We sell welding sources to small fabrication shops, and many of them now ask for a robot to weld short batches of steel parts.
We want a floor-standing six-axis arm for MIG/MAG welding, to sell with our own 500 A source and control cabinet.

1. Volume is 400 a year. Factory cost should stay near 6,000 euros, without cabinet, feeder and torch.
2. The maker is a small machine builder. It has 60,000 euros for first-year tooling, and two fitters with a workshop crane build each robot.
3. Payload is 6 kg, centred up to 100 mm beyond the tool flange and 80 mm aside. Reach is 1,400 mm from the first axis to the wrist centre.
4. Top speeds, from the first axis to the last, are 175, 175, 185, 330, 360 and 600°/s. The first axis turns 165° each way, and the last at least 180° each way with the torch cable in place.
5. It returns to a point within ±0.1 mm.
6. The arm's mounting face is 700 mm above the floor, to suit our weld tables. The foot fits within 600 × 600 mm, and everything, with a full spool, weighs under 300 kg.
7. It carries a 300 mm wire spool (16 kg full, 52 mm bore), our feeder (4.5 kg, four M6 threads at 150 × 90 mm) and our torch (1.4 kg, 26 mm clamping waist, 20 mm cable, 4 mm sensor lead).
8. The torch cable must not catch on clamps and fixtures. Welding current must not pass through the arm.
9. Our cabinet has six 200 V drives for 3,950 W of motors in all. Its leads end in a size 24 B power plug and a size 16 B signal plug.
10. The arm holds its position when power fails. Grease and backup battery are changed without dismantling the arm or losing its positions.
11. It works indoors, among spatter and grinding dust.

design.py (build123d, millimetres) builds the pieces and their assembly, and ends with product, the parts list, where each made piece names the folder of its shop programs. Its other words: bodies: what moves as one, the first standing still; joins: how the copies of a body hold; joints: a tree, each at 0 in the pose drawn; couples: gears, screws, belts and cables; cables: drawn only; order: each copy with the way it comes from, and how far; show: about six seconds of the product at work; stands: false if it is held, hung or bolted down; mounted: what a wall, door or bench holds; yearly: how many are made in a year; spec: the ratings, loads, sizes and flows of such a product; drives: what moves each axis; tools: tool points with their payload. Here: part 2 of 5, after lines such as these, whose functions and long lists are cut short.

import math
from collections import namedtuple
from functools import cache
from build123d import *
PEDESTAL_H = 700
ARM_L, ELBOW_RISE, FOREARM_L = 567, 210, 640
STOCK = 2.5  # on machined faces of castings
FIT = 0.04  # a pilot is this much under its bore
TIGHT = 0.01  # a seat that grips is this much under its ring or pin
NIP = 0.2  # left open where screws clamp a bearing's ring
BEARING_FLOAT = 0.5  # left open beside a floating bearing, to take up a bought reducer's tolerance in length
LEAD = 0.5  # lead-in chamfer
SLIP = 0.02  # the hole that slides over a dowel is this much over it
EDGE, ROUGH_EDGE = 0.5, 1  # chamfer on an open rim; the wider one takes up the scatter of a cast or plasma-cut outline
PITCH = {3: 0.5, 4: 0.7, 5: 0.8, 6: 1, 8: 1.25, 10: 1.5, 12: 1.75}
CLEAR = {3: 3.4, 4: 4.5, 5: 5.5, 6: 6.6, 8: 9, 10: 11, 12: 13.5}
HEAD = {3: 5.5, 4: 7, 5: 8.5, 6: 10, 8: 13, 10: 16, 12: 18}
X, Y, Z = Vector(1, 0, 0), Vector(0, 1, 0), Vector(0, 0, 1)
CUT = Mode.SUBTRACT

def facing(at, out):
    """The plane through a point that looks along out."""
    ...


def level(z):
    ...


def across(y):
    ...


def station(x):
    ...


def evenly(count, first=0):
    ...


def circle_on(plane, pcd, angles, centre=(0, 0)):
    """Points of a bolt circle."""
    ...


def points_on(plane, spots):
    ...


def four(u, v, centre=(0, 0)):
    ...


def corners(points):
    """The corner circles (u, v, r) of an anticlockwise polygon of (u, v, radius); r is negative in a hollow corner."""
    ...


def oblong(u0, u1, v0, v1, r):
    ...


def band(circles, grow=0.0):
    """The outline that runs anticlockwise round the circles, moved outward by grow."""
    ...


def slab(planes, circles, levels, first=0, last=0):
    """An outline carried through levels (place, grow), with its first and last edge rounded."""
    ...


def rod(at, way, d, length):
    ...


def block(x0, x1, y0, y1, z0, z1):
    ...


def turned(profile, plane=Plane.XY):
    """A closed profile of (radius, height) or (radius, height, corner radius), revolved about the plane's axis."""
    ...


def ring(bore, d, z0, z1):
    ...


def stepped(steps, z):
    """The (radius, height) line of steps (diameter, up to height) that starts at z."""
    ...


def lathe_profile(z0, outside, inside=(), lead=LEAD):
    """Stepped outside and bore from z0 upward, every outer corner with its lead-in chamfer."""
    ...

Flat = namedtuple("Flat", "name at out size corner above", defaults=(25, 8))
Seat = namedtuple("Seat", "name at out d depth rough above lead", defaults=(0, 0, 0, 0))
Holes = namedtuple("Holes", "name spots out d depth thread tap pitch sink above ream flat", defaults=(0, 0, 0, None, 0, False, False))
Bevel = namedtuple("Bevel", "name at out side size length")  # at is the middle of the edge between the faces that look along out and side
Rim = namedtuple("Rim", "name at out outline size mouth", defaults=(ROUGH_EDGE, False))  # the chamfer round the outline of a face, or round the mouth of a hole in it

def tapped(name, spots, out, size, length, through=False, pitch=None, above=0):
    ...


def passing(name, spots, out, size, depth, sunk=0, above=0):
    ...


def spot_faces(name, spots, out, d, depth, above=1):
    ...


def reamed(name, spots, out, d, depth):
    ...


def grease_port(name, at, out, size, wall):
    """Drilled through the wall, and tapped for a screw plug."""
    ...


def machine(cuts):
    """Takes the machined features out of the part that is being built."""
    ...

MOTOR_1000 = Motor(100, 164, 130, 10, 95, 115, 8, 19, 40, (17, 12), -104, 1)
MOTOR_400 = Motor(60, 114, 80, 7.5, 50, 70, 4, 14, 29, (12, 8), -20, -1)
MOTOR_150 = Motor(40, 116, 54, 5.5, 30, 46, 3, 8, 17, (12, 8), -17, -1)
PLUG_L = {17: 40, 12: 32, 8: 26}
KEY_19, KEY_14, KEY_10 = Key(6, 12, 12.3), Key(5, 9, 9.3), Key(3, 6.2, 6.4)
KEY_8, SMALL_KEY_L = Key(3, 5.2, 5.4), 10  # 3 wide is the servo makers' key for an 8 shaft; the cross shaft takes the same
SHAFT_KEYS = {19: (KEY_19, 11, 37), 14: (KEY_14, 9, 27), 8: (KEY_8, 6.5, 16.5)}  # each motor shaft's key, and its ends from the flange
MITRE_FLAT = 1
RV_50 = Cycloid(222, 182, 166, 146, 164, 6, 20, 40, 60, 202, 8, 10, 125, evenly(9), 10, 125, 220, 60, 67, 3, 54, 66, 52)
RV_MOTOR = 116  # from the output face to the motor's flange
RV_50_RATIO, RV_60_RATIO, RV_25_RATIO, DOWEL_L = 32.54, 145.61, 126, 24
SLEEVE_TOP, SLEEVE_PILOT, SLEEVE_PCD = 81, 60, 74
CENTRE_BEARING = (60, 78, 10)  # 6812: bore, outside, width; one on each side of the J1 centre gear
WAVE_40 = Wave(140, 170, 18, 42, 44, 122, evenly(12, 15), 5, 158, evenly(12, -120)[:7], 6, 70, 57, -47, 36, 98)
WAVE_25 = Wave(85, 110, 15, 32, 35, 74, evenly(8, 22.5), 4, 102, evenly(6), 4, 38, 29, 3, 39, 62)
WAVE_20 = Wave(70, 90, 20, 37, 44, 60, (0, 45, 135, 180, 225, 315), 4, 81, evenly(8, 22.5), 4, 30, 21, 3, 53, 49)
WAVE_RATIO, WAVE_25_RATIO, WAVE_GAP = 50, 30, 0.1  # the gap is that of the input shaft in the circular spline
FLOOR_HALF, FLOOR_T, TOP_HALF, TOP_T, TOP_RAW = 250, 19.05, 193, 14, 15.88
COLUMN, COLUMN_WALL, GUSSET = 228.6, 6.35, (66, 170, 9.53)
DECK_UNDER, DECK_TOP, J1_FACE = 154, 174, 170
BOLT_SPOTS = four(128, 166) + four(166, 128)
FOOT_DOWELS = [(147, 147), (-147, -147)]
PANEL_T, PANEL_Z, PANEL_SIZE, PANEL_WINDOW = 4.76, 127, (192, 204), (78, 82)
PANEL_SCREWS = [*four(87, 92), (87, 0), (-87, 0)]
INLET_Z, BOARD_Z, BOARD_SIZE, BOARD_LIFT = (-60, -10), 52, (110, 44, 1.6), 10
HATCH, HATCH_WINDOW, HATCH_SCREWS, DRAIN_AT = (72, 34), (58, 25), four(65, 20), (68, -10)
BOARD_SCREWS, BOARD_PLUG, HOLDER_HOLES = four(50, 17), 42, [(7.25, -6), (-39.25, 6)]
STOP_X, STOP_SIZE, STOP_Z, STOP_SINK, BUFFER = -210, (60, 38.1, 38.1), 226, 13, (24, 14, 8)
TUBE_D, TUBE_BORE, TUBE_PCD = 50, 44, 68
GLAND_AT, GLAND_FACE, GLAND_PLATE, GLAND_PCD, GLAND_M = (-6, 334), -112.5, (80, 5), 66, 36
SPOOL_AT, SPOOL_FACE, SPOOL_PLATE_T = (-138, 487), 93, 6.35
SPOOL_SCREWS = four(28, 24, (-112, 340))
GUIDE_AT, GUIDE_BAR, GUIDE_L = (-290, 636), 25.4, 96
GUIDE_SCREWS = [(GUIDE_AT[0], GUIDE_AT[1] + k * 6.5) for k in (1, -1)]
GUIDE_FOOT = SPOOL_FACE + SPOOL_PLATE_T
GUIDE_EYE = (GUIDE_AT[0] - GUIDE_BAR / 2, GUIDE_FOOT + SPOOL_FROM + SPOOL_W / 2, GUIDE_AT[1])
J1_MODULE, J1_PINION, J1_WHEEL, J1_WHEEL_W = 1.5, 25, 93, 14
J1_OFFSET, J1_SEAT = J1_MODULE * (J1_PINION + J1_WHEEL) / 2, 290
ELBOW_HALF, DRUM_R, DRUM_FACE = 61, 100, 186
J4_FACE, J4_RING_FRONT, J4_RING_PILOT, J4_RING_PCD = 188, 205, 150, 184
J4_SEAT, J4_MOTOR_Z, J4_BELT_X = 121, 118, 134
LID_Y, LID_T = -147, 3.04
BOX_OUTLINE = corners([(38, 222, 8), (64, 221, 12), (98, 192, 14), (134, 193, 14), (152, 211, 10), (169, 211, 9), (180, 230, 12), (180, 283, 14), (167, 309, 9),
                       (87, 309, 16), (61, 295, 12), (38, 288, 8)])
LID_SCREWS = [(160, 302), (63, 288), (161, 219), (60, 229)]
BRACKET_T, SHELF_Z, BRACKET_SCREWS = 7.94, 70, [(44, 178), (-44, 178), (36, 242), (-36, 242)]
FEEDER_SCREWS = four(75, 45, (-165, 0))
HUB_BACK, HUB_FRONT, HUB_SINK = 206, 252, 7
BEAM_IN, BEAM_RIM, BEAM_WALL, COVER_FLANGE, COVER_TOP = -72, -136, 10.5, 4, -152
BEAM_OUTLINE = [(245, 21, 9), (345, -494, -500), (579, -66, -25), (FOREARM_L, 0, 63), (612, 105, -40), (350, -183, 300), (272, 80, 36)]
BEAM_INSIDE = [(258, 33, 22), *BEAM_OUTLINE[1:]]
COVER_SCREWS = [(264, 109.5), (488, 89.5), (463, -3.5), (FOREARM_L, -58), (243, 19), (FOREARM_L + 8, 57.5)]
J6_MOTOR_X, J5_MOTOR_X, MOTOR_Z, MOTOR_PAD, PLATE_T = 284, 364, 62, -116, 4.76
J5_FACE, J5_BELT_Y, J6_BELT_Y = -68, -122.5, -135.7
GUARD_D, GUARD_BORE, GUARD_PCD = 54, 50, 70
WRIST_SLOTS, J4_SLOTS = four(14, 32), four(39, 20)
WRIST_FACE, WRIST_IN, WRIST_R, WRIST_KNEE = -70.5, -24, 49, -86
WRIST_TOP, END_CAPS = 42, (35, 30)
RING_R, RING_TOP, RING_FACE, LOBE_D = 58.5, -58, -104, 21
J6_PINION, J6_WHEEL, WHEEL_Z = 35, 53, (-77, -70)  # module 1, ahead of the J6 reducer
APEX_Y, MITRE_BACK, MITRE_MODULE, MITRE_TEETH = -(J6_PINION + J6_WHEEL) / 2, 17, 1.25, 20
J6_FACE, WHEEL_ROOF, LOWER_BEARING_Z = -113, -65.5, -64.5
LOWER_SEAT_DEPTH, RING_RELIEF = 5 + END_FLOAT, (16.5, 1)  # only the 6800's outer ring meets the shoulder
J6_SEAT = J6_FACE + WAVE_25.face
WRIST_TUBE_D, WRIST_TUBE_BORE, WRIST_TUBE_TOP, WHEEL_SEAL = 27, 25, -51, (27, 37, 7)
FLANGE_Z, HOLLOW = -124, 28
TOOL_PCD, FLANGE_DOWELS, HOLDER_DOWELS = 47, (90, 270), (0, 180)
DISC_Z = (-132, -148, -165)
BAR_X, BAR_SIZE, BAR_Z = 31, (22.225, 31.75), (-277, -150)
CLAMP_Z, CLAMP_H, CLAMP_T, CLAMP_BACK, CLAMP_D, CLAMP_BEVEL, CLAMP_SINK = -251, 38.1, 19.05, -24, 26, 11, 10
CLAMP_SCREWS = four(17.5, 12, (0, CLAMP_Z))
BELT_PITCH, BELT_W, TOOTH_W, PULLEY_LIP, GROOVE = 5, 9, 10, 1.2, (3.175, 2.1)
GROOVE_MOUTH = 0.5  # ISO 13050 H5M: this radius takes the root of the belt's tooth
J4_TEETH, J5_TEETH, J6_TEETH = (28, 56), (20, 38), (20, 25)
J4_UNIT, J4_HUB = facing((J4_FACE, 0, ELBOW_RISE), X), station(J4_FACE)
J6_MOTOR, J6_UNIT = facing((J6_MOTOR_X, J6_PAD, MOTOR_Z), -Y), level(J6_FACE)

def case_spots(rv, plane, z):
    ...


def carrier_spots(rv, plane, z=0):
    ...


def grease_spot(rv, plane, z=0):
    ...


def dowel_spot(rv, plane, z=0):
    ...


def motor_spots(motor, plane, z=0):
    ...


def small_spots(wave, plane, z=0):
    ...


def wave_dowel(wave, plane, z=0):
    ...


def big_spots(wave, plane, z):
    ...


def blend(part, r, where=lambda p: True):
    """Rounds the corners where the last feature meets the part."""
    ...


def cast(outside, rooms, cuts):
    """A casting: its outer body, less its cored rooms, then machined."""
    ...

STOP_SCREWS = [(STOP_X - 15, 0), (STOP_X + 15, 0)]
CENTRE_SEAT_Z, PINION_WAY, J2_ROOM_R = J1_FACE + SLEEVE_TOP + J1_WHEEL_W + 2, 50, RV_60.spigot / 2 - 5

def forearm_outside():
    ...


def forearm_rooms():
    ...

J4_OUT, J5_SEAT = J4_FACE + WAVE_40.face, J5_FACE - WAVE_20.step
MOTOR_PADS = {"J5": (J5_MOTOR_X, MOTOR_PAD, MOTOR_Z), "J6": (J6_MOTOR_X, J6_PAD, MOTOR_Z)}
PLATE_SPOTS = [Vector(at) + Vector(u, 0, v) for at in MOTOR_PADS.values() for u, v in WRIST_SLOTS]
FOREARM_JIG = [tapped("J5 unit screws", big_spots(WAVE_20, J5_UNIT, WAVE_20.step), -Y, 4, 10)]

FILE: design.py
FOREARM_CUTS = [
    Seat("hub face", (HUB_BACK, 0, 0), -X, 204, rough=164, above=4),
    Rim("hub", (HUB_BACK, 0, 0), -X, [(0, 0, DRUM_R)]),
    Seat("J4 output pilot", (HUB_BACK, 0, 0), -X, WAVE_40.big, J4_OUT - HUB_BACK, 122, lead=LEAD),
    Seat("guard relief", (J4_OUT, 0, 0), -X, 128, 12, 55),
    passing("hub screws", big_spots(WAVE_40, J4_HUB, WAVE_40.face), -X, 6, HUB_FRONT - J4_OUT - 5),
    spot_faces("hub screw heads", big_spots(WAVE_40, station(HUB_FRONT), 0), X, 14, HUB_SINK),
    Flat("cover seat", (470, BEAM_RIM, 27), -Y, (520, 230)),
    tapped("cover screws", points_on(across(BEAM_RIM), COVER_SCREWS), -Y, 3, 8),
    Flat("J5 motor pad", MOTOR_PADS["J5"], -Y, (68, 80), 9.6, 4),
    Flat("J6 motor pad", Vector(MOTOR_PADS["J6"]) + X * 8, -Y, (72, 80), 9.6, 4),
    tapped("motor plate screws", PLATE_SPOTS, -Y, 4, 9),
    Seat("J5 unit pilot", (FOREARM_L, J5_SEAT - 6, 0), -Y, WAVE_20.big, 6, 65, lead=LEAD),
    Seat("J5 output way", (FOREARM_L, J5_SEAT, 0), -Y, WAVE_20.small + 2, 17, 65),
]


def make_forearm():
    with BuildPart() as forearm:
        cast(forearm_outside(), forearm_rooms(), FOREARM_CUTS + FOREARM_JIG)
    return forearm.part


@cache
def cover_outside():
    with BuildPart() as cover:
        add(slab(across, BEAM_OUTLINE, [(BEAM_RIM + STOCK, 0), (BEAM_RIM - COVER_FLANGE, -0.3)], last=1))
        add(slab(across, BEAM_INSIDE, [(BEAM_RIM - 2, -9), (COVER_TOP, -12.5)], last=5))
        blend(cover, 1)
    return cover.part


@cache
def cover_room():
    return slab(across, BEAM_INSIDE, [(BEAM_RIM + 10, -11.4), (COVER_TOP + 3.5, -15.5)], last=2)


COVER_CUTS = [Flat("rim", (470, BEAM_RIM, 27), Y, (520, 230)),
              passing("screws", points_on(across(BEAM_RIM), COVER_SCREWS), Y, 3, COVER_FLANGE),
              spot_faces("screw seats", points_on(across(BEAM_RIM - COVER_FLANGE), COVER_SCREWS), -Y, 6.5, 0.5, 8)]


def make_side_cover():
    with BuildPart() as cover:
        cast(cover_outside(), [cover_room()], COVER_CUTS)
    return cover.part


# ---------------------------------------------------------------- wrist housing
WHEEL_ROOM = 72


@cache
def wrist_outside():
    with BuildPart() as wrist:
        bottom = RING_FACE - STOCK
        add(turned([(0, bottom), (RING_R - 0.5, bottom), (RING_R, WRIST_KNEE), (RING_R - 0.7, RING_TOP, 4), (0, RING_TOP)]))
        front = [(0, 0, WRIST_R - 2), (4 - WRIST_R, WRIST_KNEE, 4), (12 - WRIST_R, bottom, 4), (WRIST_R - 12, bottom, 4), (WRIST_R - 4, WRIST_KNEE, 4)]
        side = corners([(WRIST_FACE - 4.5, WRIST_KNEE, 2), (-46, bottom + 1, 2), (WRIST_IN, bottom + 1, 2), (WRIST_IN + 4, WRIST_KNEE, 30), (WRIST_IN + 1, 60, 2), (WRIST_FACE - 1.5, 60, 2)])
        add(slab(across, front, (WRIST_FACE - 8, WRIST_IN + 8)) & slab(station, side, (-70, 70)))
        r = LOBE_D / 2
        add([turned([(0, bottom), (r - 0.5, bottom), (r, WRIST_KNEE), (r - 0.6, RING_TOP - 2, 4), (0, RING_TOP - 2)], facing(p, Z)) for p in big_spots(WAVE_25, Plane.XY, 0)])
        add(Solid.make_cone(24, 23, 5, level(RING_TOP - 2)))  # boss of the lip seal
    return wrist.part


@cache
def wrist_rooms():
    pilot, chamber, seat, roof = WAVE_25.big / 2 - STOCK, WHEEL_ROOM / 2 - STOCK, J6_SEAT - STOCK, WHEEL_ROOF - STOCK
    reducer = turned([(0, -120), (pilot, -120), (pilot, seat), (chamber, seat), (chamber, roof), (13, roof), (13, -50), (0, -50)])
    pinion = slab(level, [(0, APEX_Y, J6_PINION / 2 + 3), (0, -15, J6_PINION / 2 + 3)], (seat - 0.5, roof + 1))
    return [reducer + pinion,
            rod((0, APEX_Y, -12), Z, 24, 90) + rod((0, APEX_Y - 12, 0), Y, 28, 50)]


WRIST_DOWEL = [(0, J5_FACE, -WAVE_20.small_pcd / 2)]
WRIST_HEADS = -58
WRIST_PORTS = [(Vector(WRIST_R - 3.6, APEX_Y, 10.6), X), (Vector(0, RING_R - 0.8, -73), Y)]  # grease in at the mitre gears and out at the wheel
PORT_MOUTH = 1.5  # the ports' threads run out this far beyond their plugs, through the curved skin
GREASE_WAY_AT, GREASE_WAY = (-8, -32, WHEEL_ROOF), (5, 53)  # from the mitre chamber to the wheel chamber, past the pinion shaft's sealed bearings
WRIST_JIG = [tapped("J6 unit screws", big_spots(WAVE_25, J6_UNIT, WAVE_25.face), -Z, 4, 13), Holes("grease way", [GREASE_WAY_AT], -Z, *GREASE_WAY),
             *(grease_port("grease port", at + out * PORT_MOUTH, out, 8, wall + PORT_MOUTH) for (at, out), wall in zip(WRIST_PORTS, (32, 22)))]
WRIST_CUTS = [
    Flat("J5 face", (0, WRIST_FACE, -20), -Y, (150, 190)),
    Seat("J5 output pilot", (0, WRIST_FACE, 0), -Y, WAVE_20.small, J5_FACE - WRIST_FACE, lead=LEAD),
    reamed("J5 dowel", WRIST_DOWEL, -Y, 4, 6),
    Flat("inner face", (0, WRIST_IN, 10), Y, (124, 98), 9.6, 5),
    Holes("shaft way", [(0, WRIST_IN, 0)], Y, 13, 46),
    Seat("mitre chamber", (0, WRIST_IN, 0), Y, END_CAPS[0], WRIST_IN - APEX_Y + MITRE_BACK, 0, lead=LEAD),
    Seat("cross bearing seat", (0, APEX_Y - MITRE_BACK, 0), Y, 16 - TIGHT, 5, 13, lead=0.3),
    passing("J5 screws", small_spots(WAVE_20, across(WRIST_IN)), Y, 4, WRIST_IN - J5_FACE, WRIST_IN - WRIST_HEADS),
    Seat("ring face", (0, 0, RING_FACE), -Z, 128, rough=WAVE_25.big - 6, above=4),
    Seat("J6 unit pilot", (0, 0, RING_FACE), -Z, WAVE_25.big, J6_SEAT - RING_FACE, WHEEL_ROOM - 6, lead=LEAD),
    Seat("wheel chamber", (0, 0, J6_SEAT), -Z, WHEEL_ROOM, WHEEL_ROOF - J6_SEAT, 25),
    Seat("lip seal seat", (0, 0, WHEEL_ROOF), -Z, WHEEL_SEAL[1], WHEEL_SEAL[2], 25, lead=LEAD),
    Seat("tube way", (0, 0, WHEEL_ROOF + WHEEL_SEAL[2]), -Z, WRIST_TUBE_D + 4, 5, 25),
    Holes("pinion shaft way", [(0, APEX_Y, LOWER_BEARING_Z)], -Z, 13, 50, above=4),
    Seat("lower bearing face", (0, APEX_Y, LOWER_BEARING_Z), -Z, 21.5, above=4),
    Seat("lower bearing seat", (0, APEX_Y, LOWER_BEARING_Z), -Z, 19 - TIGHT, LOWER_SEAT_DEPTH, 13, lead=0.3),
    Seat("inner ring relief", (0, APEX_Y, LOWER_BEARING_Z + LOWER_SEAT_DEPTH), -Z, *RING_RELIEF, above=LOWER_SEAT_DEPTH + 4),
    Flat("top", (0, APEX_Y, WRIST_TOP), Z, (70, 60)),
    Seat("mitre way", (0, APEX_Y, WRIST_TOP), Z, END_CAPS[1], WRIST_TOP + MITRE_BACK, lead=LEAD),
    Seat("upper bearing seat", (0, APEX_Y, -MITRE_BACK), Z, 16 - TIGHT, 5, 13, lead=0.3),
]


def make_wrist_housing():
    with BuildPart() as wrist:
        cast(wrist_outside(), wrist_rooms(), WRIST_CUTS + WRIST_JIG)
    return wrist.part


# ---------------------------------------------------------------- plates
Plate = namedtuple("Plate", "thickness outline holes windows cuts", defaults=((), (), ()))


def drilled(spots, d):
    return [(u, v, d) for u, v in spots]


def slot(u, v, du, dv, width):
    return [(u - du, v - dv, width / 2), (u + du, v + dv, width / 2)]


def cut_plate(plate):
    """A laser-cut plate lying on z = 0, with the holes that are drilled afterwards."""
    with BuildPart() as part:
        extrude(Face(band(plate.outline)), plate.thickness, dir=Z)
        for u, v, d in plate.holes:
            add(rod((u, v, 0), Z, d, plate.thickness), mode=CUT)
        for opening in plate.windows:
            extrude(Face(band(opening)), plate.thickness, dir=Z, mode=CUT)
        machine(plate.cuts)
    return part.part


def tapped_through(name, spots, size, thickness):
    return tapped(name, points_on(level(thickness), spots), Z, size, thickness, through=True)


def both_rims(outline, thickness, size=ROUGH_EDGE):
    """The outline as each face of a plate sees it."""
    below = [(u, -v, r) for u, v, r in outline[::-1]]
    return [Rim("lower edge", (0, 0, 0), -Z, below, size), Rim("upper edge", (0, 0, thickness), Z, outline, size)]


FLOOR_OUTLINE, TOP_OUTLINE = oblong(-FLOOR_HALF, FLOOR_HALF, -FLOOR_HALF, FLOOR_HALF, 20), oblong(-TOP_HALF, TOP_HALF, -TOP_HALF, TOP_HALF, 6)
FIXTURE_SPOTS = four(85, 85)  # inside the column; screws hold both plates on the mill here
ANCHOR_HOLES = drilled(four(210, 210), 30)
FLOOR_JIG = [Holes("fixture holes", points_on(level(FLOOR_T), FIXTURE_SPOTS), Z, 8, FLOOR_T + 1)]
FLOOR_RIMS = [*both_rims(FLOOR_OUTLINE, FLOOR_T), *(rim._replace(name="anchor hole", mouth=True) for u, v, d in ANCHOR_HOLES for rim in both_rims([(u, v, d / 2)], FLOOR_T))]
FLOOR_PLATE = Plate(FLOOR_T, FLOOR_OUTLINE, [*ANCHOR_HOLES, (0, 0, 150)], cuts=FLOOR_JIG + FLOOR_RIMS)
TOP_JIG_SPOTS = points_on(level(TOP_RAW), FIXTURE_SPOTS)  # sunk screws hold the plate while it is faced
TOP_JIG = [Holes("fixture holes", TOP_JIG_SPOTS, Z, 8, TOP_RAW + 1), Holes("fixture counterbores", TOP_JIG_SPOTS, Z, 14, 7)]
TOP_MILLED = [Flat("mounting face", (0, 0, TOP_T), Z, (2 * TOP_HALF + 6,) * 2, above=2), *both_rims(TOP_OUTLINE, TOP_T)]
TOP_HOLES = [tapped_through("mounting bolts", BOLT_SPOTS, 12, TOP_T), reamed("foot dowels", points_on(level(TOP_T), FOOT_DOWELS), Z, 10 - TIGHT, TOP_T + 1)]
TOP_PLATE = Plate(TOP_T, TOP_OUTLINE, [(0, 0, 150)], cuts=TOP_JIG + TOP_MILLED + TOP_HOLES)
GUSSET_PLATE = Plate(GUSSET[2], corners([(0, 0, 6), (GUSSET[0], 0, 2), (GUSSET[0], 12, 3), (12, GUSSET[1], 3), (0, GUSSET[1], 2)]))
COLUMN_L, COLUMN_CORNER = PEDESTAL_H - FLOOR_T - TOP_T, 12.7
# Bulkhead housings of two sizes, so that neither lead fits the other's: half sizes of cut-out and screw pattern, rows of pins (height, count, diameter)
Inlet = namedtuple("Inlet", "cutout screws rows")
INLETS = (Inlet((56, 17.5), (65, 16), ((-9, 8, 4), (1, 16, 2.5), (9, 16, 2.5))),  # size 24 B, power
          Inlet((43, 17.5), (51.5, 16), [(y, 10, 1.6) for y in (-9, -3, 3, 9)]))  # size 16 B, signals


def window(half, z=0, r=2):
    return oblong(-half[0], half[0], z - half[1], z + half[1], r)


PANEL = Plate(PANEL_T, oblong(-PANEL_SIZE[0] / 2, PANEL_SIZE[0] / 2, -PANEL_SIZE[1] / 2, PANEL_SIZE[1] / 2, 5),
              drilled(PANEL_SCREWS, CLEAR[5]),
              [*(window(inlet.cutout, z) for inlet, z in zip(INLETS, INLET_Z)), window(HATCH_WINDOW, BOARD_Z)],
              [tapped_through("inlet screws", [p for inlet, z in zip(INLETS, INLET_Z) for p in four(*inlet.screws, (0, z))], 4, PANEL_T),
               tapped_through("battery lid screws", [(u, v + BOARD_Z) for u, v in HATCH_SCREWS], 4, PANEL_T),
               tapped("drain union", points_on(level(PANEL_T), [DRAIN_AT]), Z, 10, PANEL_T, True, 1)])
BATTERY_LID = Plate(LID_T, window(HATCH, r=5), drilled(HATCH_SCREWS, CLEAR[4]), cuts=[Holes("standoffs", points_on(level(LID_T), BOARD_SCREWS), Z, 4.2, LID_T + 1)])
GASKET_FREE = 2.5  # the panel's screws draw it down by a fifth
GASKET = Plate(GASKET_FREE, PANEL.outline, drilled(PANEL_SCREWS, CLEAR[5]), [window(PANEL_WINDOW, r=8)])
LID_GASKET = Plate(GASKET_FREE, BATTERY_LID.outline, BATTERY_LID.holes, [window(HATCH_WINDOW)])
SPOOL_OUTLINE = [(-142, 314, 12), (-82, 314, 12), (-82, 372, 12), (*SPOOL_AT, 36), (*GUIDE_AT, 19)]
SPOOL_BRACKET = Plate(SPOOL_PLATE_T, SPOOL_OUTLINE, [*drilled(SPOOL_SCREWS, CLEAR[8]), *drilled(GUIDE_SCREWS, CLEAR[6]), (*SPOOL_AT, CLEAR[12])],
                      cuts=both_rims(SPOOL_OUTLINE, SPOOL_PLATE_T, EDGE))
BOX_LID = Plate(LID_T, BOX_OUTLINE, drilled(LID_SCREWS, CLEAR[4]))


def motor_plate(motor, outline, slots, along):
    """The slots let the motor slide to tension its belt."""
    spots = [polar(motor.pcd / 2, a) for a in evenly(4, 45)]
    return Plate(PLATE_T, outline, [(0, 0, motor.pilot + 0.3)], [slot(u, v, *along, 4.8) for u, v in slots], [tapped_through("motor screws", spots, motor.screw, PLATE_T)])


J4_PLATE = motor_plate(MOTOR_400, oblong(-34, 34, -47, 47, 8), [(v, u) for u, v in J4_SLOTS], (3, 0))
WRIST_PLATE = motor_plate(MOTOR_150, oblong(-24, 24, -39, 39, 8), WRIST_SLOTS, (2, 0))


def make_floor_plate():
    return cut_plate(FLOOR_PLATE)


def make_top_plate():
    return cut_plate(TOP_PLATE)


def make_gusset():
    return cut_plate(GUSSET_PLATE)


def make_connector_panel():
    return cut_plate(PANEL)


def make_panel_gasket():
    return cut_plate(GASKET)


def make_battery_lid():
    return cut_plate(BATTERY_LID)


def make_lid_gasket():
    return cut_plate(LID_GASKET)


def make_spool_bracket():
    return cut_plate(SPOOL_BRACKET)


def make_box_lid():
    return cut_plate(BOX_LID)


def make_j4_motor_plate():
    return cut_plate(J4_PLATE)


def make_wrist_motor_plate():
    return cut_plate(WRIST_PLATE)


MARK_HALF, TICK = (5, 3.5), 0.3  # the tick is this wide and deep
MARK = Plate(0.46, window(MARK_HALF, r=0.5))


def make_zero_mark():
    with BuildPart() as mark:
        add(cut_plate(MARK))
        add(block(-TICK / 2, TICK / 2, -4, 4, MARK.thickness - TICK, 1), mode=CUT)
    return mark.part


def make_column():
    with BuildPart() as column:
        with BuildSketch():
            RectangleRounded(COLUMN, COLUMN, COLUMN_CORNER)
            RectangleRounded(COLUMN - 2 * COLUMN_WALL, COLUMN - 2 * COLUMN_WALL, COLUMN_CORNER - COLUMN_WALL, mode=CUT)
        extrude(amount=COLUMN_L)
    return column.part


SHELF_L, BRACKET_BEND, TORCH_WAY = 262, 14, 44
WEB_NOTCH = (-66, -34, 92)  # clears the elbow's web: back to x, in to y, up to z


def make_feeder_bracket():
    """An upright on the elbow's rear face, which it closes, and a shelf for the feeder."""
    t, r = BRACKET_T, BRACKET_BEND
    with BuildPart() as bracket:
        with BuildSketch(across(ELBOW_HALF)) as section:
            Polygon((0, ELBOW_RISE + 80), (-t, ELBOW_RISE + 80), (-t, SHELF_Z), (-SHELF_L, SHELF_Z), (-SHELF_L, SHELF_Z - t), (0, SHELF_Z - t), align=None)
            fillet(section.vertices().sort_by_distance((-t, SHELF_Z))[0], r)
            fillet(section.vertices().sort_by_distance((0, SHELF_Z - t))[0], r + t)
        extrude(amount=2 * ELBOW_HALF)
        add(block(-10, 10, -70, 70, ELBOW_RISE, 300) - rod((-20, 0, ELBOW_RISE), X, 2 * ELBOW_HALF, 40), mode=CUT)
        add(block(WEB_NOTCH[0], 10, -70, WEB_NOTCH[1], 0, WEB_NOTCH[2]), mode=CUT)
        add([rod((1, y, z), -X, d, 10) for y, z, d in [*drilled(BRACKET_SCREWS, CLEAR[6]), (0, ELBOW_RISE, TORCH_WAY)]], mode=CUT)
        add([rod((x, y, SHELF_Z + 1), -Z, CLEAR[6], 10) for x, y in FEEDER_SCREWS], mode=CUT)
    return bracket.part


def make_battery_board():
    with BuildPart() as board:
        with BuildSketch():
            Rectangle(*BOARD_SIZE[:2])
            with Locations(*BOARD_SCREWS):
                Circle(1.6, mode=CUT)
            with Locations(*HOLDER_HOLES):
                Circle(1.3, mode=CUT)
        extrude(amount=BOARD_SIZE[2])
    return board.part


# ---------------------------------------------------------------- sawn bars
Bar = namedtuple("Bar", "box cuts")
CLAMP_SPAN = (CLAMP_Z - CLAMP_H / 2, CLAMP_Z + CLAMP_H / 2)
BAR_FRONT, BAR_SINK, BAR_BEVEL, HOLDER_Z = BAR_X + BAR_SIZE[0], 11, 10, (DISC_Z[1] + DISC_Z[2]) / 2 - 1
BAR_TOP_SCREWS, BAR_FOOT_SCREWS = [(6, HOLDER_Z), (-6, HOLDER_Z)], [(9, CLAMP_Z + 6), (9, CLAMP_Z - 6)]
BAR_TOP_DOWELS = points_on(station(BAR_X), [(12, HOLDER_Z), (-12, HOLDER_Z)])
BAR_FOOT_DOWELS = points_on(station(BAR_X), [(9, CLAMP_Z + 14), (9, CLAMP_Z - 14)])
SLEEVE_PEG = (0, CLAMP_D / 2, CLAMP_Z)  # it clocks the torch in its clamp
TORCH_SEAT = Seat("torch seat", (0, 0, CLAMP_SPAN[1]), Z, CLAMP_D, CLAMP_H + 0.5)
STOP_BLOCK = Bar((-STOP_SIZE[0] / 2, STOP_SIZE[0] / 2, -STOP_SIZE[1] / 2, STOP_SIZE[1] / 2, 0, STOP_SIZE[2]),
                 [passing("screws", [(x - STOP_X, y, STOP_SIZE[2]) for x, y in STOP_SCREWS], Z, 12, STOP_SIZE[2], STOP_SINK)])
TORCH_BAR = Bar((BAR_X, BAR_FRONT, -BAR_SIZE[1] / 2, BAR_SIZE[1] / 2, *BAR_Z),
                [passing("screws", points_on(station(BAR_FRONT), BAR_TOP_SCREWS + BAR_FOOT_SCREWS), X, 5, BAR_SIZE[0], BAR_SINK),
                 Bevel("top edge", (BAR_FRONT, 0, BAR_Z[1]), X, Z, BAR_BEVEL, BAR_SIZE[1]), reamed("dowels", BAR_TOP_DOWELS + BAR_FOOT_DOWELS, -X, 4 - TIGHT, 5)])
CLAMP_BLOCK = Bar((CLAMP_BACK, BAR_X, 0.5, 0.5 + CLAMP_T, *CLAMP_SPAN),
                  [TORCH_SEAT, tapped("cap screws", points_on(across(0.5), CLAMP_SCREWS), -Y, 5, 13), tapped("bar screws", points_on(station(BAR_X), BAR_FOOT_SCREWS), X, 5, 10.2),
                   reamed("bar dowels", BAR_FOOT_DOWELS, X, 4 + SLIP, 5.5), reamed("peg hole", [SLEEVE_PEG], -Y, 5, 7.5)._replace(above=1)])
CLAMP_CAP = Bar((CLAMP_BACK, -CLAMP_BACK, -0.5 - CLAMP_T, -0.5, *CLAMP_SPAN),
                [TORCH_SEAT, passing("screws", points_on(across(-0.5 - CLAMP_T), CLAMP_SCREWS), -Y, 5, CLAMP_T, CLAMP_SINK),
                 *(Bevel("corner", side * -CLAMP_BACK + Vector(0, -0.5 - CLAMP_T, CLAMP_Z), -Y, side, CLAMP_BEVEL, CLAMP_H) for side in (X, -X))])
GUIDE_POST = Bar((GUIDE_EYE[0], GUIDE_EYE[0] + GUIDE_BAR, GUIDE_FOOT, GUIDE_FOOT + GUIDE_L, GUIDE_AT[1] - GUIDE_BAR / 2, GUIDE_AT[1] + GUIDE_BAR / 2),
                 [tapped("conduit socket", [GUIDE_EYE], -X, 16, GUIDE_BAR, True, 1.5), tapped("screws", points_on(across(GUIDE_FOOT), GUIDE_SCREWS), -Y, 6, 12)])


def sawn(bar):
    with BuildPart() as part:
        add(block(*bar.box))
        machine(bar.cuts)
    return part.part


def make_stop_block():
    return sawn(STOP_BLOCK)


def make_guide_post():
    return sawn(GUIDE_POST)


def make_torch_bar():
    return sawn(TORCH_BAR)


def make_clamp_block():
    return sawn(CLAMP_BLOCK)


def make_clamp_cap():
    return sawn(CLAMP_CAP)


# ---------------------------------------------------------------- turned pieces, gears and pulleys, but for the gland plate and the discs at the torch
Round = namedtuple("Round", "profile cuts teeth", defaults=((), None))
Gear = namedtuple("Gear", "module count z0 z1")
Grooves = namedtuple("Grooves", "count z0 z1")
BACKLASH, JOURNAL = 0.08, 0.01  # off each tooth; a journal is this much under its bearing's bore

def gear_face(module, count):
    """Involute teeth, 20 degrees, one of them on +x."""
    pitch, tip, root = module * count / 2, module * (count / 2 + 1) + 0.02, module * (count / 2 - 1.25)
    base = pitch * math.cos(math.radians(20))

    def half_angle(r):
        involute = [math.tan(a) - a for a in (math.radians(20), math.acos(min(base / r, 1)))]
        return math.degrees((math.pi * module / 2 - BACKLASH) / (2 * pitch) + involute[0] - involute[1])

    low = root + 0.35 * module
    flank = [(root, half_angle(low) + math.degrees(0.3 * module / root))] + [(r, half_angle(r)) for r in (low + (tip - low) * k / 4 for k in range(5))]
    edges, step = [], 360 / count
    for middle in evenly(count):
        rise, fall = [polar(r, middle - a) for r, a in flank], [polar(r, middle + a) for r, a in flank[::-1]]
        edges += [Edge.make_spline([Vector(*p) for p in rise]), Edge.make_three_point_arc(rise[-1], polar(tip, middle), fall[0]),
                  Edge.make_spline([Vector(*p) for p in fall]), Edge.make_line(fall[-1], polar(root, middle + step - flank[0][1]))]
    return Face(Wire(edges))


def pulley_d(count):
    return round(count * BELT_PITCH / math.pi - 1.14, 1)


def groove_foot(count):
    return pulley_d(count) / 2 - GROOVE[1] + GROOVE[0] / 2


def pulley_face(count):
    """Round grooves with rounded mouths, one of them on +x."""
    with BuildSketch() as section:
        Circle(pulley_d(count) / 2)
        with PolarLocations(groove_foot(count), count):
            Circle(GROOVE[0] / 2, mode=CUT)
        fillet(section.vertices(), GROOVE_MOUTH)
    return section.face()


def machined(piece):
    with BuildPart() as part:
        add(turned(piece.profile))
        teeth = piece.teeth
        if isinstance(teeth, Gear):
            gaps = Face(Wire.make_circle(teeth.module * (teeth.count / 2 + 3)), [gear_face(teeth.module, teeth.count).outer_wire()])
            extrude(gaps.translate(Z * teeth.z0), teeth.z1 - teeth.z0, dir=Z, mode=CUT)
        elif teeth:
            gaps = Face(Wire.make_circle(pulley_d(teeth.count) / 2 + 1), [pulley_face(teeth.count).outer_wire()])
            extrude(gaps.translate(Z * teeth.z0), teeth.z1 - teeth.z0, dir=Z, mode=CUT)
        machine(piece.cuts)
    return part.part


def set_screw(r, z, size, bore):
    return tapped("set screw", [(r, 0, z)], X, size, round(r - bore / 2 + 3 * PITCH[size], 1))


def pulley(count, outside, inside, z0, cuts):
    """Teeth from 0 up to their width; under them the lip that guides the belt, and the hub."""
    d = pulley_d(count)
    return Round(lathe_profile(z0, [*outside, (d + 4.5, 0), (d, TOOTH_W)], inside, 0.3), cuts, Grooves(count, 0, TOOTH_W))


def keyway(key, z0, z1):
    return block(0, key.way, -key.width / 2, key.width / 2, z0, z1)


def keyed(piece, key):
    with BuildPart() as part:
        add(machined(piece))
        add(keyway(key, piece.profile[0][1], max(z for _, z in piece.profile)), mode=CUT)
    return part.part


TUBE_L = J1_SEAT + 6 - DECK_UNDER
CABLE_TUBE = Round(lathe_profile(-6, [(82, 0), (TUBE_D - FIT, TUBE_L)], [(TUBE_BORE, TUBE_L)], 1), [passing("screws", circle_on(level(-6), TUBE_PCD, evenly(4, 45)), -Z, 5, 6)])
GUARD_BACK, GUARD_FLANGE = J4_SEAT - 4, J4_FACE + WAVE_40.cover
GUARD_TUBE = Round(lathe_profile(GUARD_BACK, [(GUARD_D - FIT, GUARD_FLANGE), (82, GUARD_FLANGE + 4)], [(GUARD_BORE, GUARD_FLANGE + 4)]),
                   [passing("screws", circle_on(level(GUARD_FLANGE + 4), GUARD_PCD, evenly(4, 45)), Z, 4, 4)])
HUB_SHOULDER = CENTRE_SEAT_Z - J1_FACE - SLEEVE_TOP
HUB_TOP, HUB_JOURNAL, PILOT_DEPTH = HUB_SHOULDER + CENTRE_BEARING[2], CENTRE_BEARING[0] + TIGHT, 6
CENTRE_WHEEL = Round(lathe_profile(0, [(J1_MODULE * (J1_WHEEL + 2), J1_WHEEL_W), (CENTRE_BEARING[0] + 4, HUB_SHOULDER), (HUB_JOURNAL, HUB_TOP)], [(SLEEVE_PILOT, PILOT_DEPTH), (54, HUB_TOP)]),
                     [passing("screws", circle_on(level(J1_WHEEL_W), SLEEVE_PCD, evenly(6)), Z, 5, J1_WHEEL_W, 5.5)], Gear(J1_MODULE, J1_WHEEL, 0, J1_WHEEL_W))
PINION_Z = (8, MOTOR_1000.reach + 0.5)  # along the motor's shaft
MOTOR_PINION = Round(lathe_profile(PINION_Z[0], [(32, 24), (J1_MODULE * (J1_PINION + 2), PINION_Z[1])], [(MOTOR_1000.shaft, PINION_Z[1])]), (), Gear(J1_MODULE, J1_PINION, 24, PINION_Z[1]))
GLAND_DISC = Round(lathe_profile(0, [GLAND_PLATE], [(GLAND_M - 1.5, GLAND_PLATE[1])]),
                   [passing("screws", circle_on(level(GLAND_PLATE[1]), GLAND_PCD, evenly(4, 45)), Z, 5, GLAND_PLATE[1]),
                    tapped("conduit gland", [(0, 0, GLAND_PLATE[1])], Z, GLAND_M, GLAND_PLATE[1], True, 1.5)])
J4_RING_BACK = DRUM_FACE - 10
J4_RING = Round(lathe_profile(J4_RING_BACK, [(J4_RING_PILOT - 4 * FIT, DRUM_FACE), (2 * DRUM_R, J4_RING_FRONT)], [(100, J4_FACE), (WAVE_40.small, J4_RING_FRONT)]),
                [passing("housing screws", circle_on(level(J4_RING_FRONT), J4_RING_PCD, evenly(8, 22.5)), Z, 5, J4_RING_FRONT - DRUM_FACE, 8),
                 passing("reducer screws", small_spots(WAVE_40, level(J4_FACE)), Z, 5, J4_FACE - J4_RING_BACK)])
J4_HUB_END = J4_BELT_X + TOOTH_W - (J4_FACE + WAVE_40.start)  # the input shaft's end, as the large pulley has it
J4_PULLEY_SCREWS = circle_on(level(TOOTH_W), (WAVE_40.shaft + WAVE_40.bore) / 2, evenly(6))
J4_PULLEY = pulley(J4_TEETH[1], [(76, -PULLEY_LIP)], [(WAVE_40.shaft, J4_HUB_END), (WAVE_40.bore, TOOTH_W)], -8, [passing("screws", J4_PULLEY_SCREWS, Z, 3, TOOTH_W - J4_HUB_END)])
J4_MOTOR_PULLEY = pulley(J4_TEETH[0], [(30, -PULLEY_LIP)], [(MOTOR_400.shaft, TOOTH_W)], -10, [set_screw(15, -5.5, 4, MOTOR_400.shaft)])
SMALL_PULLEY = pulley(J5_TEETH[0], [], [(8, TOOTH_W)], -PULLEY_LIP, [set_screw(pulley_d(J5_TEETH[0]) / 2 - GROOVE[1], 5, 3, 8)._replace(above=2)])
J6_PULLEY = pulley(J6_TEETH[1], [], [(8, TOOTH_W)], -PULLEY_LIP, [set_screw(pulley_d(J6_TEETH[1]) / 2 - GROOVE[1], 5, 3, 8)._replace(above=2)])
J5_SHAFT_END = J5_FACE - WAVE_20.end
J5_PULLEY_END = J5_SHAFT_END - (J5_BELT_Y - TOOTH_W)
J5_PULLEY_SCREWS = circle_on(level(-PULLEY_LIP), (WAVE_20.shaft + WAVE_20.bore) / 2, evenly(4, 45))
J5_PULLEY = Round(lathe_profile(-PULLEY_LIP, [(pulley_d(J5_TEETH[1]) + 4.5, 0), (pulley_d(J5_TEETH[1]), TOOTH_W), (36, J5_PULLEY_END + 2)],
                                [(13, J5_PULLEY_END - 5), (16 - TIGHT, J5_PULLEY_END), (WAVE_20.shaft, J5_PULLEY_END + 2)], 0.3),
                  [passing("screws", J5_PULLEY_SCREWS, -Z, 3, J5_PULLEY_END + PULLEY_LIP, 3.5)], Grooves(J5_TEETH[1], 0, TOOTH_W))
# Shafts of the mitre pair: heights from the cones' apex
SHAFT_TIP, CROSS_BAR = 10, 9.525
CROSS_KEY_Z = APEX_Y - J6_BELT_Y + TOOTH_W / 2
CROSS_L = CROSS_KEY_Z + TOOTH_W / 2 + 1
GEAR_FLAT = Flat("flat", (4 - MITRE_FLAT, 0, MITRE_BACK - 12), X, (24, 24), 3.2, 2)
PINION_TOP, PINION_FOOT, PINION_BORE = -LOWER_BEARING_Z, -WHEEL_Z[0], 10
PINION_KEY_Z = PINION_FOOT - 1 - SMALL_KEY_L / 2


def key_seat(key, z, length):
    return Flat("key seat", (key.top - key.width, 0, z), X, (key.width - TIGHT, length), 1.45, 2)


CROSS_SHAFT = Round(lathe_profile(SHAFT_TIP, [(8 - JOURNAL, MITRE_BACK + 5), (CROSS_BAR, APEX_Y - J5_SHAFT_END - BEARING_FLOAT), (8 - JOURNAL, CROSS_L)], lead=0.3),
                    [GEAR_FLAT, key_seat(KEY_8, CROSS_KEY_Z + 2, SMALL_KEY_L + 4), tapped("end screw", [(0, 0, SHAFT_TIP)], -Z, 3, 8)])
PINION_SHAFT = Round(lathe_profile(SHAFT_TIP, [(8 - JOURNAL, MITRE_BACK + 5), (PINION_BORE - JOURNAL, PINION_FOOT), (14, PINION_FOOT + 2.5)], lead=0.3),
                     [GEAR_FLAT, key_seat(KEY_10, PINION_KEY_Z, SMALL_KEY_L + 0.2), tapped("end screw", [(0, 0, SHAFT_TIP)], -Z, 3, 8)])
WRIST_PINION = Round(lathe_profile(PINION_TOP, [(12.5, PINION_TOP + 1), (19, PINION_FOOT - 8), (J6_PINION + 2, PINION_FOOT)], [(PINION_BORE, PINION_FOOT)], 0.3), (),
                     Gear(1, J6_PINION, PINION_FOOT - 8, PINION_FOOT))
J6_SHAFT_END = J6_FACE + WAVE_25.end
WHEEL_SCREWS = circle_on(level(WHEEL_Z[1]), (WAVE_25.shaft + WAVE_25.bore) / 2, evenly(4, 45))
TOOL_WHEEL = Round(lathe_profile(WHEEL_Z[0], [(J6_WHEEL + 2, WHEEL_Z[1])], [(WAVE_25.shaft, J6_SHAFT_END), (WRIST_TUBE_D + 1, WHEEL_Z[1])], 0.3),
                   [passing("screws", WHEEL_SCREWS, Z, 3, WHEEL_Z[1] - J6_SHAFT_END)], Gear(1, J6_WHEEL, *WHEEL_Z))
# It turns with the flange, and keeps the torch cable off the reducer's fast input shaft.
WRIST_TUBE = Round(lathe_profile(FLANGE_Z + 2, [(WRIST_TUBE_D + 3 * TIGHT, WRIST_TUBE_TOP)], [(WRIST_TUBE_BORE, WRIST_TUBE_TOP)], 0.3))


def tool_screws(z):
    return circle_on(level(z), TOOL_PCD, evenly(4, 45))


def tool_dowels(z, angles):
    return circle_on(level(z), TOOL_PCD, angles)


FLANGE_TOP, FLANGE_SINK = J6_FACE + 2.5, 4.5
TOOL_FLANGE = Round(lathe_profile(FLANGE_Z, [(WAVE_25.small, J6_FACE), (WAVE_25.shaft + WAVE_GAP - FIT, FLANGE_TOP)], [(WRIST_TUBE_BORE, FLANGE_Z + 2), (WRIST_TUBE_D, FLANGE_TOP)]),
                    [tapped("tool screws", tool_screws(FLANGE_Z), -Z, 4, J6_FACE - FLANGE_Z, True), reamed("tool dowels", tool_dowels(FLANGE_Z, FLANGE_DOWELS), -Z, 4 - TIGHT, 6),
                     passing("reducer screws", small_spots(WAVE_25, level(FLANGE_Z)), -Z, 4, J6_FACE - FLANGE_Z, FLANGE_SINK),
                     reamed("reducer dowel", wave_dowel(WAVE_25, level(FLANGE_Z)), -Z, 4 + SLIP, J6_FACE - FLANGE_Z + 1)])
CAP_Z, CAP_TOP, CAP_NOTCH = RING_FACE - 10, J6_FACE + WAVE_25.step, 4.5
BEARING_CAP = Round(lathe_profile(CAP_Z, [(2 * RING_R - 1, RING_FACE - NIP), (WAVE_25.big - 4 * FIT, CAP_TOP)], [(WAVE_25.small + 1.5, CAP_TOP)]),
                    [spot_faces("screw notches", circle_on(level(CAP_Z), WAVE_25.big_pcd + 6, WAVE_25.big_angles), -Z, 16, CAP_NOTCH),
                     passing("screws", big_spots(WAVE_25, level(CAP_Z), CAP_NOTCH), -Z, 4, CAP_TOP - CAP_Z - CAP_NOTCH)])


# The torch is insulated in its clamp, and the mount again from the flange: the screws run in bushes that reach into the insulator,
# and each pair of dowels goes only half way through it. The screws bear on steel washers, and are drawn up to 2.5 N m.
BUSH_D, BUSH_COLLAR, BUSH_SEAT, BUSH_REACH = 8, (12.8, 3), DISC_Z[2] + 8.5, 4


def tool_disc(d, z0, z1, screw_hole, dowel_hole, dowel_angles, sink=None, more=()):
    return Round(lathe_profile(z0, [(d, z1)], [(HOLLOW, z1)]),
                 [Holes("screws", tool_screws(z0), -Z, screw_hole, z1 - z0 + 1, sink=sink), reamed("dowels", tool_dowels(z0, dowel_angles), -Z, dowel_hole, z1 - z0 + 1), *more])


INSULATOR = tool_disc(80, DISC_Z[0], FLANGE_Z, CLEAR[4], 4 + SLIP, FLANGE_DOWELS + HOLDER_DOWELS, (BUSH_D + 0.2, BUSH_REACH))
ADAPTER = tool_disc(75, DISC_Z[1], DISC_Z[0], BUSH_D + 0.2, 4 - TIGHT, HOLDER_DOWELS)
HOLDER = tool_disc(75, DISC_Z[2], DISC_Z[1], BUSH_D + 0.2, 4 + SLIP, HOLDER_DOWELS, (BUSH_COLLAR[0] + 0.2, BUSH_SEAT - DISC_Z[2]),
                   [Flat("bar seat", (BAR_X, 0, HOLDER_Z), X, (70, 40), 9.6, 7), tapped("bar screws", points_on(station(BAR_X), BAR_TOP_SCREWS), X, 5, 10.2)._replace(depth=11.5),
                    reamed("bar dowels", BAR_TOP_DOWELS, X, 4 + SLIP, 5.5)])


def make_cable_tube():
    return machined(CABLE_TUBE)


def make_guard_tube():
    return machined(GUARD_TUBE)


def make_centre_wheel():
    return machined(CENTRE_WHEEL)


def make_motor_pinion():
    return keyed(MOTOR_PINION, KEY_19)


def make_gland_plate():
    return machined(GLAND_DISC)


def make_j4_ring():
    return machined(J4_RING)


def make_j4_pulley():
    return machined(J4_PULLEY)


def make_j4_motor_pulley():
    return keyed(J4_MOTOR_PULLEY, KEY_14)


def make_small_pulley():
    return keyed(SMALL_PULLEY, KEY_8)


def make_j5_pulley():
    return machined(J5_PULLEY)


def make_j6_pulley():
    return keyed(J6_PULLEY, KEY_8)


def make_cross_shaft():
    return machined(CROSS_SHAFT)


def make_pinion_shaft():
    return machined(PINION_SHAFT)


def make_wrist_pinion():
    return keyed(WRIST_PINION, KEY_10)


def make_wrist_tube():
    return machined(WRIST_TUBE)


def make_tool_wheel():
    return machined(TOOL_WHEEL)


def make_tool_flange():
    return machined(TOOL_FLANGE)


def make_bearing_cap():
    return machined(BEARING_CAP)


def make_insulator():
    return machined(INSULATOR)


def make_adapter():
    return machined(ADAPTER)


def make_holder():
    return machined(HOLDER)


# ---------------------------------------------------------------- bought: servo motors, shaft along +z from the flange
def plug_seats(m):
    """The mouths of the power and the encoder socket."""
    x, y = m.side / 2 + m.plugs[0] / 2 + 2.5, (m.plugs[0] + m.plugs[1]) / 4 + 3
    return [facing((x, side * y, m.socket_z + m.way * 8), Z * m.way) for side in (1, -1)]


def shaft_key(key, z0, z1):
    return block(0, key.top, 0.01 - key.width / 2, key.width / 2 - 0.01, z0, z1)


def motor_zones(m):
    """Where the stator's frame and the brake end, and the diameter of the rotor's drum."""
    return -round(0.66 * m.length if m.side > 60 else 0.6 * m.length), -round(0.85 * m.length), round(0.42 * m.side)


@cache
def motor_frame(m):
    end, _, drum = motor_zones(m)
    h = m.side / 2
    with BuildPart() as frame:
        add(block(-h, h, -h, h, end, 0) & rod((0, 0, 0), -Z, m.corner_d, m.length))
        add(rod((0, 0, 0), Z, m.pilot - FIT, 2.5))
        seats = plug_seats(m)
        reach = seats[0].origin.Y + m.plugs[0] / 2 + 2
        add(block(h - 2, seats[0].origin.X + m.plugs[0] / 2 + 2, -reach, reach, m.socket_z - 8, m.socket_z + 8))
        for p in motor_spots(m, Plane.XY):
            add(rod(p, -Z, CLEAR[m.screw], m.flange), mode=CUT)
            relief = slot(p.X * 1.2, p.Y * 1.2, p.X * 0.2, p.Y * 0.2, HEAD[m.screw] + 2.5)
            add(slab(level, relief, (end - 1, -m.flange)), mode=CUT)
        add([rod(s.origin, -s.z_dir, d, 8) for s, d in zip(seats, m.plugs)], mode=CUT)
        add(turned([(0, 3), *stepped([(m.shaft + 6.1, -m.flange - 4), (0.72 * m.side, end + 6), (m.shaft + 0.1, end - 1)], 3), (0, end - 1)]), mode=CUT)
    return frame.part


@cache
def motor_winding(m):
    end, _, drum = motor_zones(m)
    return ring(drum + 1, 0.72 * m.side, end + 6, -m.flange - 4)


@cache
def motor_rotor(m):
    end, back, drum = motor_zones(m)
    large = m.shaft == 19
    with BuildPart() as rotor:
        steps = [(0.5 * m.side, 6 - m.length), (m.shaft * 0.6, back + 4), (0.62 * m.side, back + 7), (m.shaft, end + 6.5), (drum, -m.flange - 4.5),
                 (m.shaft + 6, PINION_Z[0] if large else 2), (m.shaft - JOURNAL, m.reach)]
        add(turned(lathe_profile(5 - m.length, steps, lead=0.4)))
        add(shaft_key(*SHAFT_KEYS[m.shaft]))
        if large:
            add(rod((0, 0, m.reach), -Z, 6, 16), mode=CUT)
    return rotor.part


@cache
def motor_brake(m):
    end, back, _ = motor_zones(m)
    return turned(lathe_profile(back, [(m.pcd - HEAD[m.screw] - 6, end)], [(m.shaft * 0.6 + 1, back + 3.7), (0.62 * m.side + 1, back + 7.3), (m.shaft + 1, end)], 0))


@cache
def motor_encoder(m):
    _, back, _ = motor_zones(m)
    r = 0.36 * m.side
    return turned([(0, -m.length), (r, -m.length, 3), (r, back), (r - 2, back), (r - 2, 2 - m.length), (0, 2 - m.length)])


@cache
def plug(d):
    with BuildPart() as part:
        add(turned(lathe_profile(-6, [(d, 0), (d + 4, 12), (d + 2, PLUG_L[d] - 8), (d - 2, PLUG_L[d])])))
    return part.part


# ---------------------------------------------------------------- bought: cycloidal reducers; the discs are drawn clear of the pins
def rv_zones(rv):
    """The discs lie between the output flange and the hold flange."""
    low, high = rv.nose + 15, rv.top - 12
    return low, high, (high - low - 3) / 2


def rv_cranks(rv):
    return [polar(rv.crank_r, a) for a in evenly(rv.cranks, 20 if rv.cranks == 3 else 0)]


def rv_posts(rv):
    return [polar(rv.crank_r, a + 180 / rv.cranks) for a in evenly(rv.cranks, 20 if rv.cranks == 3 else 0)]


def rv_post_d(rv):
    return min(2 * rv.crank_r - rv.bore - 14, rv.journal - 2 * rv.crank_r - 10)


def rv_groove(rv):
    return rv.front + 8


@cache
def rv_case(rv):
    low, high, _ = rv_zones(rv)
    d, groove = rv.spigot - FIT, rv_groove(rv)
    with BuildPart() as case:
        outside = [(d, rv.back), (rv.flange, rv.front), (d, groove - 1.4), (rv.spigot - 3.2, groove + 1.4), (d, rv.top)]
        add(turned(lathe_profile(rv.nose, outside, [(rv.room, rv.top)])))
        add([rod(p, Z, 4, high - low) for p in circle_on(level(low), rv.room, evenly(rv.pins))])
        add([rod(p, Z, CLEAR[rv.screw], rv.front - rv.back) for p in case_spots(rv, Plane.XY, rv.back)], mode=CUT)
    return case.part


@cache
def rv_carrier(rv):
    low, high, _ = rv_zones(rv)
    with BuildPart() as carrier:
        add(turned(lathe_profile(0, [(rv.pilot - FIT, rv.nose - 0.5), (rv.journal, low)], [(rv.bore, low)])))
        add([rod((*p, low), Z, rv_post_d(rv), high - low) for p in rv_posts(rv)])
        add(ring(rv.bore, rv.journal, high, rv.top))
        add([rod((*p, low - 1), Z, 12.1, rv.top) for p in rv_cranks(rv)], mode=CUT)
        add([rod(p, Z, rv.out_screw, low - 3) for p in carrier_spots(rv, Plane.XY)], mode=CUT)
        add(rod(dowel_spot(rv, Plane.XY)[0], Z, rv_dowel(rv), 12), mode=CUT)
        add(rod(grease_spot(rv, Plane.XY)[0], Z, 6, low), mode=CUT)
        if rv is RV_50:  # the seat of the centre gear's lower bearing
            add(rod((0, 0, rv.top), -Z, CENTRE_BEARING[1], CENTRE_BEARING[2]), mode=CUT)
    return carrier.part


def rv_dowel(rv):
    return 10 if rv is RV_50 else 8


def rv_pin(rv):
    return rv_dowel(rv), DOWEL_L // 2, DOWEL_L // 2


@cache
def rv_disc(rv):
    lobes, r = rv.pins - 1, rv.room / 2 - 3.4
    rim = Edge.make_spline([Vector(*polar(r + 1.1 * math.cos(k * math.pi / 2), k * 90 / lobes)) for k in range(4 * lobes)], periodic=True)
    holes = [(0, 0, rv.bore + 2), *drilled(rv_cranks(rv), 18.1), *drilled(rv_posts(rv), rv_post_d(rv) + 4)]
    with BuildPart() as disc:
        extrude(Face(Wire([rim]), [Wire.make_circle(d / 2, Plane((u, v, 0))) for u, v, d in holes]), rv_zones(rv)[2], dir=Z)
    return disc.part


def rv_disc_places(rv):
    low, _, thick = rv_zones(rv)
    return [Pos(0, 0, low + 1), Pos(0, 0, low + 2 + thick)]


@cache
def rv_crank(rv):
    low, high, _ = rv_zones(rv)
    return turned(lathe_profile(low - 1, [(12, low + 0.5), (18, high - 0.5), (12, rv.top + 1), (2 * rv.crank_r - rv.sun - 0.4, rv.top + 7)], lead=0))


@cache
def rv_bearing(rv):
    inner, outer = rv.journal / 2 + 0.02, rv.room / 2
    return turned([(inner, 0), (inner + 3, 0), (inner + 3, 1.5), (outer - 3, 1.5), (outer - 3, 0), (outer, 0), (outer, 9), (inner, 9)])


@cache
def rv_input_gear(rv):
    """Keyed to the motor's shaft and drawn up by a screw from the output side."""
    tip = RV_MOTOR - MOTOR_1000.reach - 0.5
    with BuildPart() as gear:
        add(turned(lathe_profile(rv.top - 2, [(rv.sun, tip - 3), (32, RV_MOTOR - PINION_Z[0])], [(CLEAR[6], tip), (MOTOR_1000.shaft, RV_MOTOR - PINION_Z[0])])))
        add(keyway(KEY_19, tip, RV_MOTOR), mode=CUT)
    return gear.part


def sleeve_spots(z):
    return circle_on(level(z), SLEEVE_PCD, evenly(6))


def make_rv_sleeve():
    with BuildPart() as sleeve:
        steps = [(CENTRE_BEARING[0] - JOURNAL, RV_50.top), (CENTRE_BEARING[0] + 4, RV_50.top + 1), (RV_50.sun, RV_50.top + 8), (86, SLEEVE_TOP), (SLEEVE_PILOT - FIT, SLEEVE_TOP + 5)]
        add(turned(lathe_profile(RV_50.top - CENTRE_BEARING[2], steps, [(54, SLEEVE_TOP + 5)])))
        add([rod(p, -Z, 5, 10) for p in sleeve_spots(SLEEVE_TOP)], mode=CUT)
    return sleeve.part


# ---------------------------------------------------------------- bought: strain-wave units
def wave_race(w, grow=0):
    """The diamond section of the crossed rollers."""
    r, z, s = w.small / 2 - 3, w.step + 7, w.small / 40 + 1.2 + grow
    return turned([(r, z - s), (r + s, z), (r, z + s), (r - s, z)])


def input_spots(w, z):
    return circle_on(level(z), (w.shaft + w.bore) / 2, evenly(6) if w is WAVE_40 else evenly(4, 45))


@cache
def wave_spline(w):
    with BuildPart() as spline:
        add(turned(lathe_profile(0, [(w.small - FIT, w.step - 0.5), (w.small - 6.4, w.step + 12)], [(w.shaft + WAVE_GAP, 3), (w.cam + 2.4, w.step + 12)])))
        add(wave_race(w, 0.03), mode=CUT)
        add([rod(p, Z, w.small_screw, 13) for p in small_spots(w, Plane.XY)], mode=CUT)
        if w is not WAVE_40:
            add(rod(wave_dowel(w, Plane.XY)[0], Z, 4, 8), mode=CUT)
    return spline.part


@cache
def wave_flexspline(w):
    r, cup, lid = w.big / 2 - FIT / 2, w.cam / 2, GUARD_D / 2 if w is WAVE_40 else w.shaft / 2 + 0.05
    back = w.end + 1 if w is WAVE_40 else w.face
    with BuildPart() as flex:
        add(turned([(w.small / 2 - 2.8, w.step), (r - LEAD, w.step), (r, w.step + LEAD), (r, w.face - LEAD), (r - LEAD, w.face), (w.small / 2 - 8, w.face), (w.small / 2 - 8, w.cover),
                    (lid, w.cover), (lid, back), (cup + 0.2, back), (cup + 0.2, 4), (cup + 1, 4), (cup + 1, w.step + 13), (w.small / 2 - 2.8, w.step + 13)]))
        add(wave_race(w), mode=CUT)
        if w is WAVE_40:
            add([rod(p, -Z, w.big_screw, 16) for p in big_spots(w, Plane.XY, w.face)], mode=CUT)
            add([rod(p, -Z, 4, 7) for p in circle_on(level(w.cover), GUARD_PCD, evenly(4, 45))], mode=CUT)
        else:
            add([rod(p, -Z, CLEAR[w.big_screw], w.face - w.step) for p in big_spots(w, Plane.XY, w.face)], mode=CUT)
    return flex.part


@cache
def wave_generator(w):
    pulley_end, way = (w.start, Z) if w is WAVE_40 else (w.end, -Z)
    with BuildPart() as generator:
        add(turned(lathe_profile(w.start + 0.2 * (w.start > 0), [(w.shaft - FIT, 5), (w.cam, 15), (w.shaft - FIT, w.end)], [(w.bore, w.end)], 0.3)))
        add([rod(p, way, 3, 10) for p in input_spots(w, pulley_end)], mode=CUT)
    return generator.part


# ---------------------------------------------------------------- bought: gears, bearings, seals, belts
def make_mitre_gear():
    """Straight teeth that point at the apex, which is the origin; the bore has a flat."""
    m, s = MITRE_MODULE, math.sqrt(0.5)
    r = m * MITRE_TEETH / 2
    small = 1 - 5 * s / r
    side = [(-1.5 * m, 0.98 * m), (-0.6 * m, 0.89 * m), (0, 0.75 * m), (0.5 * m, 0.56 * m), (m, 0.32 * m)]
    heel = [Vector(r + h * s, way * w, r - h * s) for way in (1, -1) for h, w in side[::way]]
    tooth = Solid.make_loft([Wire.make_polygon([p * k for p in heel]) for k in (small, 1)], ruled=True)
    root = (r - 1.3 * m * s, r + 1.3 * m * s)
    with BuildPart() as gear:
        add(turned([(1.7, 8), (5, 8), (5, 9.9), (root[0] * small - 0.15, 9.9), (root[0] * small - 0.05, root[1] * small - 0.05), (root[0] + 0.05, root[1] + 0.05),
                    (10.5, 14.7), (5.3, 14.7), (5.3, MITRE_BACK), (1.7, MITRE_BACK)]))
        add([tooth.rotate(Axis.Z, a) for a in evenly(MITRE_TEETH)])
        add(rod((0, 0, SHAFT_TIP - 0.2), Z, 8, 10) - block(4.01 - MITRE_FLAT, 5, -5, 5, 0, 30), mode=CUT)
    return gear.part


@cache
def inner_ring(bore, d, width):
    return ring(bore, round(bore + 0.325 * (d - bore), 1), 0, width)


@cache
def outer_ring(bore, d, width):
    return ring(round(bore + 0.325 * (d - bore), 1) + 0.4, d, 0, width)


SEAL_OVER = 0.12  # a seal's rim stands this much over its bore: a fifth of the rubber skin on its steel cup; the two are drawn as one


@cache
def lip_seal(shaft, d, width):
    """Its open side, which faces the grease, is on z = 0, and its back above."""
    r, out = shaft / 2, d / 2 + SEAL_OVER
    return turned([(r + 0.8, width), (r + 0.8, 4.5), (r - 0.1, 3), (r + 0.6, 2), (r + 2, 2), (r + 2, width - 1.2), (out - 1.2, width - 1.2), (out - 1.2, 0), (out, 0), (out, width)])


@cache
def o_ring(bore, cord):
    return Solid.make_torus((bore + cord) / 2, cord / 2)


def end_cap(d):
    r = d / 2 + SEAL_OVER
    return turned([(0, 0), (r, 0), (r, -3.6), (r - 0.5, -4), (r - 1.4, -4), (r - 1.4, -1.5), (0, -1.5)])


def belt(teeth, du, dv):
    """Round the small pulley at the origin and the large one at (du, dv); its teeth are left off."""
    wheels = [(0, 0, pulley_d(teeth[0]) / 2), (du, dv, pulley_d(teeth[1]) / 2)]
    with BuildPart() as part:
        extrude(Face(band(wheels, 1.7), [band(wheels, 0.02)]).translate(Z * (TOOTH_W - BELT_W) / 2), BELT_W, dir=Z)
    return part.part


def belt_name(teeth, du, dv):
    small, large = (n * BELT_PITCH / math.pi for n in teeth)
    span = math.hypot(du, dv)
    length = 2 * span + math.pi * (small + large) / 2 + (large - small) ** 2 / (4 * span)
    return f"toothed belt HTD {BELT_PITCH * round(length / BELT_PITCH)}-5M-{BELT_W}"


J4_BELT = (J4_TEETH, 0, ELBOW_RISE - J4_MOTOR_Z)
J5_BELT = (J5_TEETH, FOREARM_L - J5_MOTOR_X, -MOTOR_Z)
